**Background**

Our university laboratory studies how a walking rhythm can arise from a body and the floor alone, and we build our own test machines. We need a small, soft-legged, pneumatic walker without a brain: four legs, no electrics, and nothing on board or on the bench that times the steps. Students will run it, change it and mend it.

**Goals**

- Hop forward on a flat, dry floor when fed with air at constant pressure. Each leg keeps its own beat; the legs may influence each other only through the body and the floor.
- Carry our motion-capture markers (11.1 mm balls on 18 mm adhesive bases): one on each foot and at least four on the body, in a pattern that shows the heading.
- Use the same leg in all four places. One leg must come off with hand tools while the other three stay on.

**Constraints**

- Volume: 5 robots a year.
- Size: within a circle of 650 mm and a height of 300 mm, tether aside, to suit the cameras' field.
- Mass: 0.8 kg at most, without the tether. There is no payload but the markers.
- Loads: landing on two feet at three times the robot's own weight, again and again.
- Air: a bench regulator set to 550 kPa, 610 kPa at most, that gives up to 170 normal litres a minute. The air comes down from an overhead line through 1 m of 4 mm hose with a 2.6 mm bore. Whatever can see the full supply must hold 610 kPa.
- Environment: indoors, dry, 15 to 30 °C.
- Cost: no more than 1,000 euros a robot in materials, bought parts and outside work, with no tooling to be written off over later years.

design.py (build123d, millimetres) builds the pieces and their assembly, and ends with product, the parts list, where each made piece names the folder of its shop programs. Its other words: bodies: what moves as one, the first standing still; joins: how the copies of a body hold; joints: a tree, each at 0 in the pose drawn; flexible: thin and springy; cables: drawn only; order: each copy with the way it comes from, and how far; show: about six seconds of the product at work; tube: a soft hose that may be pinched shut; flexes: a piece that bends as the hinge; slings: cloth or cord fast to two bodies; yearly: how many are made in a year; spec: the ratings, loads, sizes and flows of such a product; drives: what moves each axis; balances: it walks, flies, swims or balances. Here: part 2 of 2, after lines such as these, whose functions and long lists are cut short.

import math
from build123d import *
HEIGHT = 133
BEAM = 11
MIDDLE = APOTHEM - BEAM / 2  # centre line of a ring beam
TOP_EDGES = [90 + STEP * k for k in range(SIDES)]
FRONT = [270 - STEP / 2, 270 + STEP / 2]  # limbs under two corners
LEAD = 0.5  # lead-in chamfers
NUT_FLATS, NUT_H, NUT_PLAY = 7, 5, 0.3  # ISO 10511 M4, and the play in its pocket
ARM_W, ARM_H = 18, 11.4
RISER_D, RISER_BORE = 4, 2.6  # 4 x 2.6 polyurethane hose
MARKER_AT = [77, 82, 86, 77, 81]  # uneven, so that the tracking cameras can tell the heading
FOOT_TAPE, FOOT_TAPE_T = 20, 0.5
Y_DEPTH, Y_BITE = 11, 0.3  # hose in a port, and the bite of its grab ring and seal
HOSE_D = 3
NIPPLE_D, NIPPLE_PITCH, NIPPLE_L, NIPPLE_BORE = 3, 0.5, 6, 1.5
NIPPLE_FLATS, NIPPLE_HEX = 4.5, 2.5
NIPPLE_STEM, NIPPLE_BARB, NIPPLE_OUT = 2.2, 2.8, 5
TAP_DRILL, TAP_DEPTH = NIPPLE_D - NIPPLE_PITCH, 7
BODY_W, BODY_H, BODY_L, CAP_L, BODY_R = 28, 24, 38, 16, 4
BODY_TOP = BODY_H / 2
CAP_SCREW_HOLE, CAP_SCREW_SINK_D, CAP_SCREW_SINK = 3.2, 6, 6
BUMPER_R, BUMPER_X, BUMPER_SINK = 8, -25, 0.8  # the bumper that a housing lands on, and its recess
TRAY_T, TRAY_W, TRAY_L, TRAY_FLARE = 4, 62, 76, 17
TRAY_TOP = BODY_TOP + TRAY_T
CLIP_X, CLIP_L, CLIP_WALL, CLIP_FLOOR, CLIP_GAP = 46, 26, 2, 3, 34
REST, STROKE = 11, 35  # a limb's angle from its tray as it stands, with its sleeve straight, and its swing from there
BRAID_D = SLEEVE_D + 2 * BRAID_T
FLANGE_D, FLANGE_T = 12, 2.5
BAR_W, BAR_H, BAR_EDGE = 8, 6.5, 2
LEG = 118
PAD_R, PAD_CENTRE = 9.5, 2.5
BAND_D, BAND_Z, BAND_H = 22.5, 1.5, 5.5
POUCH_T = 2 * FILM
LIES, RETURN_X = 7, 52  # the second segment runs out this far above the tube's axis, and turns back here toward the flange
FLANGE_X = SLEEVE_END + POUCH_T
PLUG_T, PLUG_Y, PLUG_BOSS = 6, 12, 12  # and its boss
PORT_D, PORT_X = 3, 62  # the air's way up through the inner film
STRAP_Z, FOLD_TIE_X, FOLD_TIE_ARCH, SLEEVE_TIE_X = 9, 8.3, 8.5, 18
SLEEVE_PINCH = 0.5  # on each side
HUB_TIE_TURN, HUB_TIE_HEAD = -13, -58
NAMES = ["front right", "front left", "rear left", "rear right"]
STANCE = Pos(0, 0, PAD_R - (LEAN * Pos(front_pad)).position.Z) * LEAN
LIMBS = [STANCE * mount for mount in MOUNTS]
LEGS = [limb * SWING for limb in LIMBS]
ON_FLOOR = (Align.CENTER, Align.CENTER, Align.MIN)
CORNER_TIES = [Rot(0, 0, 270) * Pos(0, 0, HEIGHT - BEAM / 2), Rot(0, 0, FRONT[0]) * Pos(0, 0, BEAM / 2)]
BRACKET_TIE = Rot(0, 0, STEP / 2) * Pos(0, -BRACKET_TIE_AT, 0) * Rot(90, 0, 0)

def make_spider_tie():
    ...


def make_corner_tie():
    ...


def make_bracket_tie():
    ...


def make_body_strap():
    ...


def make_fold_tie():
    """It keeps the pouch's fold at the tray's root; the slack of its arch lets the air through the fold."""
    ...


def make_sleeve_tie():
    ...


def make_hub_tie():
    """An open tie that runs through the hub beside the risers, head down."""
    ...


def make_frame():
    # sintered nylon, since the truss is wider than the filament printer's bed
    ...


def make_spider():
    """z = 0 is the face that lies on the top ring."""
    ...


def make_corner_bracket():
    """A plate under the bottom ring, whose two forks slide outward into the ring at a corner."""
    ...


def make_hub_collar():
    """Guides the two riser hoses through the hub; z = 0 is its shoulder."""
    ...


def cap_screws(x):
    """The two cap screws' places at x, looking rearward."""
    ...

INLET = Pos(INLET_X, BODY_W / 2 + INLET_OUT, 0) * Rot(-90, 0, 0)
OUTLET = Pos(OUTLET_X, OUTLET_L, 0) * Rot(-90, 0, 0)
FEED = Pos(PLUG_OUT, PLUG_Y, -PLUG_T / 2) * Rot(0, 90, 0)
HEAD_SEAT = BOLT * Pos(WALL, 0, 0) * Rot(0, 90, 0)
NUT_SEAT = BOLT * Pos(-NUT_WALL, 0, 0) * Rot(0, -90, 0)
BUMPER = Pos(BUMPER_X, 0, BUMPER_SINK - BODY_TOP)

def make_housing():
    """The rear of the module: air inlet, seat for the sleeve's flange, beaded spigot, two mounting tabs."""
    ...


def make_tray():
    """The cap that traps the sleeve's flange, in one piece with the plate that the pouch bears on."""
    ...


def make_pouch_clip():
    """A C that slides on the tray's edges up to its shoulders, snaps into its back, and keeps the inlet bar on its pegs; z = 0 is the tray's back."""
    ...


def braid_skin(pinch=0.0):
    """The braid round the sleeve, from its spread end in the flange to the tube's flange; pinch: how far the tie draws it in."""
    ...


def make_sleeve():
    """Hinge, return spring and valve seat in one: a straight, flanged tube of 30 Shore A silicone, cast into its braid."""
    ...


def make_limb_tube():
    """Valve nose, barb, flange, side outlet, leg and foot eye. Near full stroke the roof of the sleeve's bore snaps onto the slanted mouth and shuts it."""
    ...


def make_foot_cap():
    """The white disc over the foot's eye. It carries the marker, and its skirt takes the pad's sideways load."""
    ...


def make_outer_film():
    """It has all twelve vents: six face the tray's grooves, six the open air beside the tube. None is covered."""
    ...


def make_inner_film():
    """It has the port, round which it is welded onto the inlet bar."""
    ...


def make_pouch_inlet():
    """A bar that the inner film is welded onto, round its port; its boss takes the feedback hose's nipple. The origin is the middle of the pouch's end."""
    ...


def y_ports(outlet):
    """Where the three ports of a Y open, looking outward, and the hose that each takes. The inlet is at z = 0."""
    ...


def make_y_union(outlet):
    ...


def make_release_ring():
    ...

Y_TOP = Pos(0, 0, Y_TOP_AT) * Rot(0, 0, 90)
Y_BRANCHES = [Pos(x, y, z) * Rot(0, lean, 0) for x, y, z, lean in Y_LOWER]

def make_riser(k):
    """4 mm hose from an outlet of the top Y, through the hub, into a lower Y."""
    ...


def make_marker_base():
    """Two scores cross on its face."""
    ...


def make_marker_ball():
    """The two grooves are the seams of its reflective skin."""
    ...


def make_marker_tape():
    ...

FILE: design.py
def make_foot_tape():
    """The square of tape that a foot's marker sticks on; its corners stand out."""
    with BuildPart() as tape:
        Box(FOOT_TAPE, FOOT_TAPE, FOOT_TAPE_T, align=ON_FLOOR)
    return tape.part


def make_braid():
    """Polyester sleeving, laid at 55 degrees, so that pressure neither swells nor lengthens it. The silicone is cast into its weave."""
    return braid_skin(SLEEVE_PINCH)


def make_nipple():
    """z = 0 is the face of its captive sealing ring; the thread points down."""
    stem, tip = NIPPLE_STEM / 2, NIPPLE_HEX + NIPPLE_OUT
    with BuildPart() as nipple:
        with BuildSketch(Plane.XZ):
            Polygon((0, -NIPPLE_L), (TAP_DRILL / 2, -NIPPLE_L), (NIPPLE_D / 2, NIPPLE_PITCH / 2 - NIPPLE_L), (NIPPLE_D / 2, 0), (NIPPLE_FLATS / 2 - 0.1, 0),
                    (NIPPLE_FLATS / 2 - 0.1, NIPPLE_HEX), (stem, NIPPLE_HEX), (stem, tip - NIPPLE_OUT / 2), (NIPPLE_BARB / 2, tip - NIPPLE_OUT / 2),
                    (stem - 0.1, tip), (0, tip), align=None)
        revolve(axis=Axis.Z)
        with BuildSketch(Plane.XY.offset(LEAD)):
            RegularPolygon(NIPPLE_FLATS / 2, 6, major_radius=False)
        extrude(amount=NIPPLE_HEX - LEAD)
        Hole(NIPPLE_BORE / 2)
    return nipple.part


def make_bumper(radius):
    """A self-adhesive dome, from z = 0 down."""
    with BuildPart() as bumper:
        Sphere(radius)
        split(bisect_by=Plane.XY, keep=Keep.BOTTOM)
    return bumper.part


def make_screw():
    """ISO 7380 M4 x 20"""
    with BuildPart() as screw:
        with BuildSketch(Plane.XZ):
            with BuildLine():
                Polyline((1.55, 2.2), (0, 2.2), (0, -20), (1.55, -20), (2, -19.55), (2, 0), (3.8, 0), (3.8, 0.35))
                RadiusArc((3.8, 0.35), (1.55, 2.2), -4.2)
            make_face()
        revolve(axis=Axis.Z)
        with BuildSketch(Plane.XY.offset(2.2)):
            RegularPolygon(2.5 / 2, 6, major_radius=False)
        extrude(amount=-1.6, mode=Mode.SUBTRACT)
    return screw.part


def make_cap_screw():
    """Pan-head thread-forming screw 2.9 x 25"""
    with BuildPart() as screw:
        with BuildSketch(Plane.XZ):
            Polygon((0, -25), (0.3, -25), (1.45, -22.7), (1.45, 0), (2.75, 0), (2.75, 2.4), (0, 2.4), align=None)
        revolve(axis=Axis.Z)
        fillet(screw.edges().group_by(Axis.Z)[-1], 1.2)
        with Locations((0, 0, 2.4)):
            for turn in (0, 90):
                Box(3, 0.7, 3, rotation=(0, 0, turn), mode=Mode.SUBTRACT)
    return screw.part


def make_nut():
    """ISO 10511 M4"""
    with BuildPart() as nut:
        with BuildSketch():
            RegularPolygon(NUT_FLATS / 2, 6, major_radius=False)
        extrude(amount=3.2)
        with Locations((0, 0, 3.2)):
            Cone(6.6 / 2, 5.6 / 2, NUT_H - 3.2, align=ON_FLOOR)
        Hole(2)
    return nut.part


# ---------------------------------------------------------------- places
HUB = STANCE * Pos(0, 0, HEIGHT)
TOP_MARKERS = [HUB * Rot(0, 0, a) * Pos(r, 0, ARM_H) for a, r in zip(TOP_EDGES, MARKER_AT)]
FOOT_MARKERS = [leg * Pos(LEG, 0, BAND_Z + BAND_H + FOOT_TAPE_T) for leg in LEGS]
PLUGS = [limb * Pos(TRAY_L, 0, BODY_TOP - POUCH_T) for limb in LIMBS]
INLETS, OUTLETS, FEEDS = [limb * INLET for limb in LIMBS], [leg * OUTLET for leg in LEGS], [plug * FEED for plug in PLUGS]
UNIONS = [STANCE * place for place in (Y_TOP, *Y_BRANCHES)]

# Ways of the hoses, against the truss; the feedback loop's against its module
SUPPLY_WAYS = [
    (2, 1, [(-51, 9, 65), (-59, -6, 54), (-45, -21, 59), (-22, -20, 67), (-1, -15, 62), (25, -8, 45), (34, -5, 18), (25, -14, -10), (15, -45, -24), (6, -80, -32), (-10, -97, -34)]),
    (1, 1, [(-29, -5, 54), (-27, 0, 30), (-14, 10, 7), (12, 25, -10), (50, 45, -20), (82, 42, -25), (97, 15, -30), (99, -15, -33), (91, -42, -34)]),
    (1, 2, [(-24, 3, 50), (-38, 20, 20), (-31, 55, -2), (-18, 80, -15), (-9, 104, -22), (8, 113, -23), (26, 106, -23)]),
    (2, 2, [(-40, 0, 58), (-39, -18, 30), (-27, -52, 4), (-15, -80, -12), (-16, -103, -21), (-34, -112, -38), (-55, -97, -51), (-84, -77, -53), (-131, -58, -49), (-153, -10, -42), (-140, 35, -33), (-105, 50, -25)]),
]  # which Y, which of its ports, and the points between
FEEDBACK_WAY = [(36, 50, -6), (64, 82, -4), (106, 88, 0), (133, 62, 4), (128, 30, 7), (105, 14, 9)]
TETHER_WAY = [(6, 4, 235), (30, 40, 268), (62, 85, 252), (84, 120, 205), (98, 150, 161), (100, 176, 113), (85, 217, 44), (54, 265, -8), (15, 300, -20)]
UPRIGHT = Rot(90, 0, 0)  # a tie's loop in the XZ plane
CROSSWISE = Plane.YZ.location  # and in the YZ plane

if __name__ == "__main__":
    bracket, housing, tray, clip, sleeve, tube = make_corner_bracket(), make_housing(), make_tray(), make_pouch_clip(), make_sleeve(), make_limb_tube()
    outer_film, inner_film, inlet, braid, nipple = make_outer_film(), make_inner_film(), make_pouch_inlet(), make_braid(), make_nipple()
    cap, pad, bumper, base, ball, tape = make_foot_cap(), make_bumper(PAD_R), make_bumper(BUMPER_R), make_marker_base(), make_marker_ball(), make_marker_tape()
    spider_tie, corner_tie, strap, fold_tie, sleeve_tie = make_spider_tie(), make_corner_tie(), make_body_strap(), make_fold_tie(), make_sleeve_tie()
    screw, cap_screw, nut, branch, ring, foot_tape = make_screw(), make_cap_screw(), make_nut(), make_y_union(HOSE_D), make_release_ring(), make_foot_tape()
    assembly = Compound(children=[
        STANCE * make_frame(),  # Frame-1
        HUB * make_spider(),  # Spider-1
        HUB * make_hub_collar(),  # Hub collar-1
        *[STANCE * Rot(0, 0, a) * bracket for a in FRONT],  # Corner bracket
        *[limb * housing for limb in LIMBS],  # Housing
        *[limb * tray for limb in LIMBS],  # Tray
        *[leg * sleeve for leg in LEGS],  # Sleeve
        *[leg * braid for leg in LEGS],  # Sleeve braid
        *[limb * Pos(CLIP_X, 0, TRAY_TOP) * clip for limb in LIMBS],  # Pouch clip
        *[limb * outer_film for limb in LIMBS],  # Pouch outer film
        *[limb * inner_film for limb in LIMBS],  # Pouch inner film
        *[plug * inlet for plug in PLUGS],  # Pouch inlet
        *[leg * tube for leg in LEGS],  # Limb tube
        *[leg * Pos(LEG, 0, BAND_Z) * cap for leg in LEGS],  # Foot cap
        *[leg * Pos(LEG, 0, PAD_CENTRE) * pad for leg in LEGS],  # Foot pad
        *[leg * Pos(LEG, 0, BAND_Z + BAND_H) * foot_tape for leg in LEGS],  # Foot tape
        *[limb * BUMPER * bumper for limb in LIMBS],  # Housing bumper
        *[port * nipple for port in INLETS + OUTLETS + FEEDS],  # Hose nipple
        *[place * base for place in FOOT_MARKERS + TOP_MARKERS],  # Marker base
        *[place * ball for place in FOOT_MARKERS + TOP_MARKERS],  # Marker ball
        *[place * tape for place in TOP_MARKERS[2:4]],  # Marker tape
        *[limb * HEAD_SEAT * screw for limb in LIMBS],  # Screw
        *[limb * NUT_SEAT * nut for limb in LIMBS],  # Nut
        *[limb * seat * cap_screw for limb in LIMBS for seat in cap_screws(CAP_SCREW_SINK - BODY_L)],  # Cap screw
        *[limb * Pos(0, 0, STRAP_Z) * strap for limb in LIMBS],  # Body strap
        *[limb * Pos(FOLD_TIE_X, 0, 0) * CROSSWISE * fold_tie for limb in LIMBS],  # Fold tie
        *[leg * Pos(SLEEVE_TIE_X, 0, 0) * CROSSWISE * sleeve_tie for leg in LEGS],  # Sleeve tie
        *[HUB * Rot(0, 0, a) * Pos(MIDDLE, 0, -BEAM) * UPRIGHT * spider_tie for a in TOP_EDGES],  # Spider tie
        *[STANCE * place * corner_tie for place in CORNER_TIES],  # Corner tie
        STANCE * Rot(0, 0, FRONT[0]) * BRACKET_TIE * make_bracket_tie(),  # Bracket tie-1
        UNIONS[0] * make_y_union(RISER_D),  # Top Y-1
        *[place * branch for place in UNIONS[1:]],  # Branch Y
        *[UNIONS[0] * port * ring for port, _ in y_ports(RISER_D)],  # Top Y ring
        *[place * port * ring for place in UNIONS[1:] for port, _ in y_ports(HOSE_D)],  # Branch Y ring
        HUB * Rot(0, 0, HUB_TIE_TURN) * make_hub_tie(),  # Hub tie-1
        STANCE * make_riser(0),  # Front riser hose-1
        STANCE * make_riser(1),  # Rear riser hose-1
    ])

LIMB_NUMBERS = (1, 2, 3, 4)
ON_LEG = ("Limb tube", "Sleeve", "Sleeve braid", "Sleeve tie", "Foot cap", "Foot pad", "Foot tape", "Marker base", "Marker ball")
PRINTED_BLACK, CLEAR_RESIN, MILKY_RESIN, FILM_LOOK = "#23252b plastic", "frosted clear", "#eef0ee plastic", "#eceff5 plastic"


def made(folder, material, finish, **more):
    return {"folder": folder, "material": material, "finish": finish, **more}


def cable_tie(size, finish="black plastic"):
    return {"bought": f"cable tie {size}", "material": "PA6", "finish": finish, "flexible": True}


def copies(piece, *numbers):
    return [f"{piece}-{k}" for k in numbers]


def in_port(port):
    """A hose's end, home in a push-in port that looks along its Z, and its way out through the mouth."""
    return [("body", (port * Pos(0, 0, z)).position, port.z_axis.direction) for z in (1 - Y_DEPTH, 3)]


def on_nipple(body, port, way):
    """A hose's end, pushed over a nipple's barb, and its way off it; way: 1 leaving, -1 arriving."""
    return [(body, (port * Pos(0, 0, NIPPLE_HEX + z)).position, port.z_axis.direction * way) for z in (1, NIPPLE_OUT + 2)][::way]


def on_body(place, points):
    return [("body", (place * Pos(point)).position, None) for point in points]


def line(d, finish, stations):
    """A hose or cord that runs smoothly through its stations."""
    before, after = stations[:1] + stations[:-1], stations[1:] + stations[-1:]
    ways = [way or ((at - a[1]).normalized() if a[1] != at else Vector()) + ((b[1] - at).normalized() if b[1] != at else Vector()) for a, (_, at, way), b in zip(before, stations, after)]
    return {"d": d, "finish": finish, "through": [[body, at, way.normalized()] for (body, at, _), way in zip(stations, ways)]}


def supply_hose(k):
    union, port, points = SUPPLY_WAYS[k]
    start = UNIONS[union] * y_ports(HOSE_D)[port][0]
    return line(HOSE_D, "clear", in_port(start) + on_body(STANCE, points) + on_nipple("body", INLETS[k], -1))


def feedback_hose(k):
    return line(HOSE_D, "clear", on_nipple(NAMES[k], OUTLETS[k], 1) + on_body(LIMBS[k], FEEDBACK_WAY) + on_nipple("body", FEEDS[k], -1))


def put(names, place, way, travel):
    """A step of the order; way is given against place."""
    return {"put": names, "from": (place * Pos(way)).position - place.position, "travel": travel}


def limb_joins(k):
    pairs = [("Body strap", "Housing", "tie"), ("Body strap", "Tray", "tie"), ("Fold tie", "Tray", "tie"), ("Fold tie", "Pouch inner film", "tie"),
             ("Pouch inner film", "Pouch outer film", "weld"), ("Pouch inlet", "Pouch inner film", "weld"),
             ("Pouch clip", "Tray", "snap"), ("Housing bumper", "Housing", "glue"),
             ("Sleeve", "Housing", "press"), ("Sleeve", "Limb tube", "press"), ("Sleeve", "Sleeve braid", "overmould"), ("Sleeve tie", "Sleeve braid", "tie"),
             ("Foot cap", "Limb tube", "glue"), ("Foot pad", "Limb tube", "glue"), ("Foot tape", "Foot cap", "glue"), ("Marker base", "Foot tape", "glue")]
    return [[f"{a}-{k}", f"{b}-{k}", how] for a, b, how in pairs]


def limb_steps(k):
    """One module, built on the bench."""
    limb, leg = LIMBS[k - 1], LEGS[k - 1]
    inlet, outlet, feed = (put(copies("Hose nipple", k + n * len(LIMBS)), ports[k - 1], (0, 0, 1), 12) for n, ports in enumerate((INLETS, OUTLETS, FEEDS)))
    # the films lie flat while they are welded, and are folded after; they are put together as drawn
    pouch = [{"put": copies("Pouch inner film", k)}, put(copies("Pouch inlet", k), limb, (1, 0, 0), 30), put(copies("Pouch outer film", k), limb, (0, 1, 0), 70), feed]
    # sleeve and braid leave the mould as one; the sleeve slips through the cap up to the spigot's bead, over which the two screws draw the collar's lead-in
    casting = [{"put": copies("Sleeve braid", k)}, {"put": copies("Sleeve", k), "in_place": "poured"}]
    valve = [{"put": copies("Housing", k)}, inlet, put(copies("Housing bumper", k), limb, (0, 0, -1), 10),
             {"group": f"sleeve {k}", "steps": casting}, put([f"@sleeve {k}"], leg, (1, 0, 0), 20)]
    foot = [{"put": copies("Limb tube", k)}, outlet, put(copies("Foot cap", k), leg, (0, 0, 1), 20), put(copies("Foot pad", k), leg, (0, 0, -1), 20),
            *[put(copies(piece, k), leg, (0, 0, 1), 20) for piece in ("Foot tape", "Marker base", "Marker ball")]]
    return [{"put": copies("Tray", k)},
            {"group": f"pouch {k}", "steps": pouch}, put([f"@pouch {k}"], limb, (0, 0, -1), 30), put(copies("Pouch clip", k), limb, (1, 0, 0), 45),
            {"put": copies("Fold tie", k), "in_place": "tied"},
            {"group": f"valve {k}", "steps": valve}, put([f"@valve {k}"], leg, (-1, 0, 0), 50), put(copies("Cap screw", 2 * k - 1, 2 * k), limb, (-1, 0, 0), 35),
            {"put": copies("Body strap", k), "in_place": "tied"},
            {"group": f"leg {k}", "steps": foot}, put([f"@leg {k}"], leg, (1, 0, 0), 70),
            {"put": copies("Sleeve tie", k), "in_place": "tied"}, put(copies("Nut", k), limb, (0, 0, 1), 15)]


def mounting_steps(k):
    """One hand holds a module up against its shoulder, the other drives its screw from outside, over the tray, into the captive nut."""
    limb = LIMBS[k - 1]
    return [{"group": f"limb {k}", "steps": limb_steps(k)}, put([f"@limb {k}"], limb, (0, 0, -1), 30), put(copies("Screw", k), limb, (1, 0, 0), 25)]


def union_steps(name, union, rings):
    # a union comes with its release rings fitted
    ports = [UNIONS[union] * port for port, _ in y_ports(HOSE_D)]
    return [{"put": [name]}, *[put([ring], port, (0, 0, 1), 10) for ring, port in zip(rings, ports)]]


order = [
    {"put": ["Frame-1"]}, {"put": copies("Corner tie", 1, 2), "in_place": "tied"},
    *[put(copies("Corner bracket", k + 1), STANCE * Rot(0, 0, a), (-1, 0, 0), 30) for k, a in enumerate(FRONT)],
    {"put": ["Bracket tie-1"], "in_place": "tied"},
    *[step for k in LIMB_NUMBERS for step in mounting_steps(k)],
    {"group": "spider", "steps": [{"put": ["Spider-1"]}, put(["Hub collar-1"], STANCE, (0, 0, -1), 20)]}, put(["@spider"], STANCE, (0, 0, 1), 40),
    {"put": copies("Spider tie", 1, 2, 3, 4, 5), "in_place": "tied"},
    put(copies("Marker base", 5, 6, 7, 8, 9), STANCE, (0, 0, 1), 20), put(copies("Marker tape", 1, 2), STANCE, (0, 0, 1), 25), put(copies("Marker ball", 5, 6, 7, 8, 9), STANCE, (0, 0, 1), 20),
    {"put": ["Front riser hose-1"], "in_place": "threaded"}, {"put": ["Rear riser hose-1"], "in_place": "threaded"},
    {"group": "top Y", "steps": union_steps("Top Y-1", 0, copies("Top Y ring", 1, 2, 3))}, put(["@top Y"], UNIONS[0], (0, 0, 1), 25),
    {"group": "rear Y", "steps": union_steps("Branch Y-2", 2, copies("Branch Y ring", 4, 5, 6))}, put(["@rear Y"], UNIONS[2], (0, 0, -1), 25),
    {"group": "front Y", "steps": union_steps("Branch Y-1", 1, copies("Branch Y ring", 1, 2, 3))}, put(["@front Y"], UNIONS[1], (0, 0, -1), 25),
    {"put": ["Hub tie-1"], "in_place": "threaded"},
]

# Air. All twelve of a pouch's vents blow free, 3.5 mm2 in all, and it has no other opening. Against them, 550 kPa at the regulator,
# through 1 m of tether, the 3 x 2 hoses and the nipples (36 Nl/min a limb), hold this in each pouch; a covered vent only raises it:
WORKING_KPA, PEAK_KPA = 44, 90  # with all four valves open, and with one pair open
PROOF_KPA = 610  # the most that the regulator may be set to
# Torque. The pouch lies on the sleeve from the fold tie to the flange, and on the leg from there to its turn. Their bare widths give
# the push at the end of the stroke; earlier, the flatter lobes wrap round them and push two to three times as hard.
PUSHED_STRIPS = [(BRAID_D, FOLD_TIE_X, FLANGE_X + FLANGE_T), (BAR_W, FLANGE_X + FLANGE_T, RETURN_X)]  # width, from, to
PUSH = sum(width * (end ** 2 - start ** 2) / 2 for width, start, end in PUSHED_STRIPS) / 1e6  # N m for each kPa
# To shut its valve on four feet a limb needs 0.33 N m (27 kPa) for weight, sleeve and the foot's drag. On one pair it needs 0.59 (49 kPa).
# The beat. The seat is no rigid face: it is the roof of the free sleeve, and the cap's bore leaves it room. At 29 degrees (32 on four feet,
# 34 on a pair) the supply snaps it onto the mouth's 62 mm2, and holds it there with 34 N, 10 mm behind the heel: 0.34 N m, five times the
# sleeve's spring. So as the pouch vents, the seat goes back with the mouth, the sleeve bends the other way, and the valve stays shut
# until the robot's weight peels it open at about 13 degrees. The leg sinks on to rest while the pouch refills, and then throws the body up.
HERTZ = 7.5  # lightly loaded; under the robot's weight a limb beats three times a second, and lifted clear it may stay shut
gallop = [{"move": dict(zip(NAMES, (front, front, rear, rear))), "seconds": 0.5} for front, rear in ((STROKE, 0), (0, STROKE))]

product = {
    "name": "Four-limb pneumatic hopper",
    "yearly": 5,
    "pieces": {
        "Frame": made("frame", "PA12", PRINTED_BLACK),
        "Spider": made("spider", "PLA", PRINTED_BLACK),
        "Hub collar": made("hub_collar", "aluminium 6061-T6", "aluminium"),
        "Corner bracket": made("corner_bracket", "PLA", PRINTED_BLACK),
        "Housing": made("housing", "resin", CLEAR_RESIN),
        "Tray": made("tray", "resin", CLEAR_RESIN),
        "Pouch clip": made("pouch_clip", "resin", MILKY_RESIN),
        "Sleeve": made("sleeve", "silicone", "#1f7cc4 rubber"),
        "Pouch outer film": made("pouch_outer_film", "PP", FILM_LOOK, flexible=True),
        "Pouch inner film": made("pouch_inner_film", "PP", FILM_LOOK, flexible=True),
        "Pouch inlet": made("pouch_inlet", "PP", FILM_LOOK),
        "Limb tube": made("limb_tube", "resin", "#3d4250 plastic"),
        "Foot cap": made("foot_cap", "PLA", "white plastic"),
        "Foot pad": {"bought": "self-adhesive dome bumper 19 x 9.5", "material": "rubber", "finish": "#7d93a8 rubber"},
        "Housing bumper": {"bought": "self-adhesive dome bumper 16 x 8", "material": "rubber", "finish": "clear"},
        "Sleeve braid": {"bought": "polyester braided sleeving 12 mm, close weave", "material": "fabric", "finish": "#1f7cc4 plastic", "flexible": True},
        "Hose nipple": {"bought": "barbed nipple M3 for 3 x 2 hose, with sealing ring, 10 bar", "material": "brass C360", "finish": "nickel",
                        "threads": [{"male": True, "d": NIPPLE_D, "pitch": NIPPLE_PITCH, "from": [0, 0, 0], "to": [0, 0, -NIPPLE_L]}]},
        "Marker base": {"bought": "motion-capture marker 11.1 mm on adhesive base", "material": "ABS", "finish": "black plastic"},
        "Marker ball": {"bought": "motion-capture marker 11.1 mm on adhesive base", "material": "ABS", "finish": "#a9b0b8 paint"},  # it screws onto its base's stud
        "Marker tape": {"bought": "clear adhesive tape", "material": "PET", "finish": "#d6d6dc plastic", "flexible": True},
        "Foot tape": {"bought": "clear double-sided mounting tape 20 mm", "material": "PET", "finish": "#d6d6dc plastic", "flexible": True},
        "Screw": {"bought": "ISO7380 M4x20", "finish": "blackened steel"},
        "Nut": {"bought": "ISO10511 M4"},
        "Cap screw": {"bought": "TAPPING 2.9x25"},
        "Body strap": cable_tie("3.6 x 200"),
        "Fold tie": cable_tie("3.6 x 200"),
        "Sleeve tie": cable_tie("3.6 x 100"),
        "Spider tie": cable_tie("2.5 x 100"),
        "Corner tie": cable_tie("2.5 x 100"),
        "Bracket tie": cable_tie("3.6 x 150, natural", "#b9c6d2 plastic"),
        "Hub tie": cable_tie("2.5 x 200, natural", "#eeeeee plastic"),
        "Top Y": {"bought": "push-in Y union 4 mm, 10 bar", "material": "PBT-GF30", "finish": "black plastic"},
        "Top Y ring": {"bought": "push-in Y union 4 mm, 10 bar", "material": "acetal (POM)", "finish": "#19b9d0 plastic"},
        "Branch Y": {"bought": "push-in reducing Y union 4 to 3 mm, 10 bar", "material": "PBT-GF30", "finish": "black plastic"},
        "Branch Y ring": {"bought": "push-in reducing Y union 4 to 3 mm, 10 bar", "material": "acetal (POM)", "finish": "#19b9d0 plastic"},
        "Front riser hose": {"bought": "polyurethane air hose 4 x 2.6, 10 bar", "material": "TPU", "finish": "clear", "tube": RISER_D},
        "Rear riser hose": {"bought": "polyurethane air hose 4 x 2.6, 10 bar", "material": "TPU", "finish": "clear", "tube": RISER_D},
    },
    # A sleeve and its braid are listed with their leg, though their root stays in the cap
    "bodies": {"body": ["Frame-1"], **{name: [f"Hose nipple-{k + len(LIMBS)}", *[f"{piece}-{k}" for piece in ON_LEG]] for k, name in zip(LIMB_NUMBERS, NAMES)}},
    # A hinge has no pin and no hard stop: the sleeve bends, the shut valve ends the stroke, and the sleeve straightens again
    "joints": [{"name": name, "type": "hinge", "on": "body", "moves": name, "at": leg.position, "axis": leg.y_axis.direction, "range": [0, STROKE], "flexes": f"Sleeve-{k}"} for k, name, leg in zip(LIMB_NUMBERS, NAMES, LEGS)],
    # The actuator is the whole pouch with the sleeve valve that switches it, its only controller; the pouch bears on sleeve and leg
    "drives": [{"joint": name, "by": [f"Pouch outer film-{k}", f"Sleeve-{k}"], "rated": round(PUSH * WORKING_KPA, 2), "peak": round(PUSH * PEAK_KPA, 2), "speed": 2 * STROKE * HERTZ} for k, name in zip(LIMB_NUMBERS, NAMES)],
    "balances": True,  # it hops; without air, and on a hard landing, the legs give a degree or two and the housings' bumpers take the weight
    # the two films are one bag, pegged to the tray and threaded on the tube; the braid is cast into the sleeve's flange in the cap, and tied on the tube
    "slings": [[f"{limp}-{k}", "body", name] for k, name in zip(LIMB_NUMBERS, NAMES) for limp in ("Pouch inner film", "Pouch outer film", "Sleeve braid")],
    "joins": [
        *[join for k in LIMB_NUMBERS for join in limb_joins(k)],
        *[[tie_name, held, "tie"] for tie_name in copies("Spider tie", 1, 2, 3, 4, 5) for held in ("Spider-1", "Frame-1")],
        *[[tie_name, "Frame-1", "tie"] for tie_name in ("Corner tie-1", "Corner tie-2", "Bracket tie-1")],
        ["Bracket tie-1", "Corner bracket-1", "tie"],
        ["Corner bracket-1", "Frame-1", "glue"], ["Corner bracket-2", "Frame-1", "glue"],  # the forks carry the load; epoxy takes up their play
        ["Hub collar-1", "Spider-1", "glue"],
        *[[base_name, "Spider-1", "glue"] for base_name in copies("Marker base", 5, 6, 7, 8, 9)],
        *[[tape_name, "Spider-1", "glue"] for tape_name in copies("Marker tape", 1, 2)],
        *[[hose, held, "press"] for hose, union in (("Front riser hose-1", "Branch Y-1"), ("Rear riser hose-1", "Branch Y-2")) for held in ("Top Y-1", union)],  # held by the unions' grab rings
        *[[hose, "Hub collar-1", "glue"] for hose in ("Front riser hose-1", "Rear riser hose-1", "Hub tie-1")],  # hot glue, not drawn, fills the collar round all three
        # a release ring is captive in its union, and slides a little
        *[[f"Top Y ring-{k + 1}", "Top Y-1", "press"] for k in range(3)],
        *[[f"Branch Y ring-{k + 1}", f"Branch Y-{k // 3 + 1}", "press"] for k in range(6)],
    ],
    # There are no electrics. One air rail: a bench regulator at 550 kPa (610 at most, 170 Nl/min) and its venting shut-off valve (the stop)
    # feed an 8 mm line overhead, from which the 4 mm tether hangs, 1 m long; half of it is drawn
    # Hoses, unions and nipples are rated for 1 MPa. The sleeve sees the whole supply when its valve shuts: its braid takes the hoop load,
    # 3.7 N/mm at 610 kPa, a tenth of what it bears. The 33 N of thrust go through the braid, from the trapped flange to the tube's barb and tie.
    # Tether > top Y > two 4 mm risers > two branch Ys > four 3 mm supply hoses > housing > sleeve > limb tube > 3 mm feedback hose > pouch > vents.
    "cables": [
        line(RISER_D, "clear", in_port(UNIONS[0]) + on_body(STANCE, TETHER_WAY)),
        *[supply_hose(k) for k in range(4)],
        *[feedback_hose(k) for k in range(4)],
    ],
    "order": order,
    "show": [*gallop * 5, {"move": dict.fromkeys(NAMES, 0), "seconds": 0.5}],
    "spec": {
        "grams": 600,
        "flows": [
            *[{"of": "air", "bar": PROOF_KPA / 100, "in": (inlet * Pos(0, 0, -TAP_DEPTH)).position, "out": (outlet * Pos(0, 0, -TAP_DEPTH)).position,
               "open": {name: 0}, "shut": {name: STROKE}, "bore": 2} for name, inlet, outlet in zip(NAMES, INLETS, OUTLETS)],  # through each valve
            *[{"of": "air", "bar": PEAK_KPA / 100, "in": (feed * Pos(0, 0, NIPPLE_HEX)).position,
               "out": (plug * Pos(PORT_X - TRAY_L, PLUG_Y, -LEAD)).position} for feed, plug in zip(FEEDS, PLUGS)],  # into each pouch, whose films lie flat until the air parts them
        ],
        "loads": [
            *[{"on": f"Foot pad-{k}", "newtons": 10, "way": [0, 0, 1]} for k in LIMB_NUMBERS],  # landing on one pair of feet at three times the weight
            *[{"on": f"Housing bumper-{k}", "newtons": 50, "way": [0, 0, 1]} for k in LIMB_NUMBERS],  # the end of a hop, once the legs have given
            *[{"on": f"Pouch inlet-{k}", "newtons": 25, "way": -limb.z_axis.direction} for k, limb in zip(LIMB_NUMBERS, LIMBS)],  # 10 N from the throat at peak pressure, and the swollen pouch's pull
        ],
    },
}
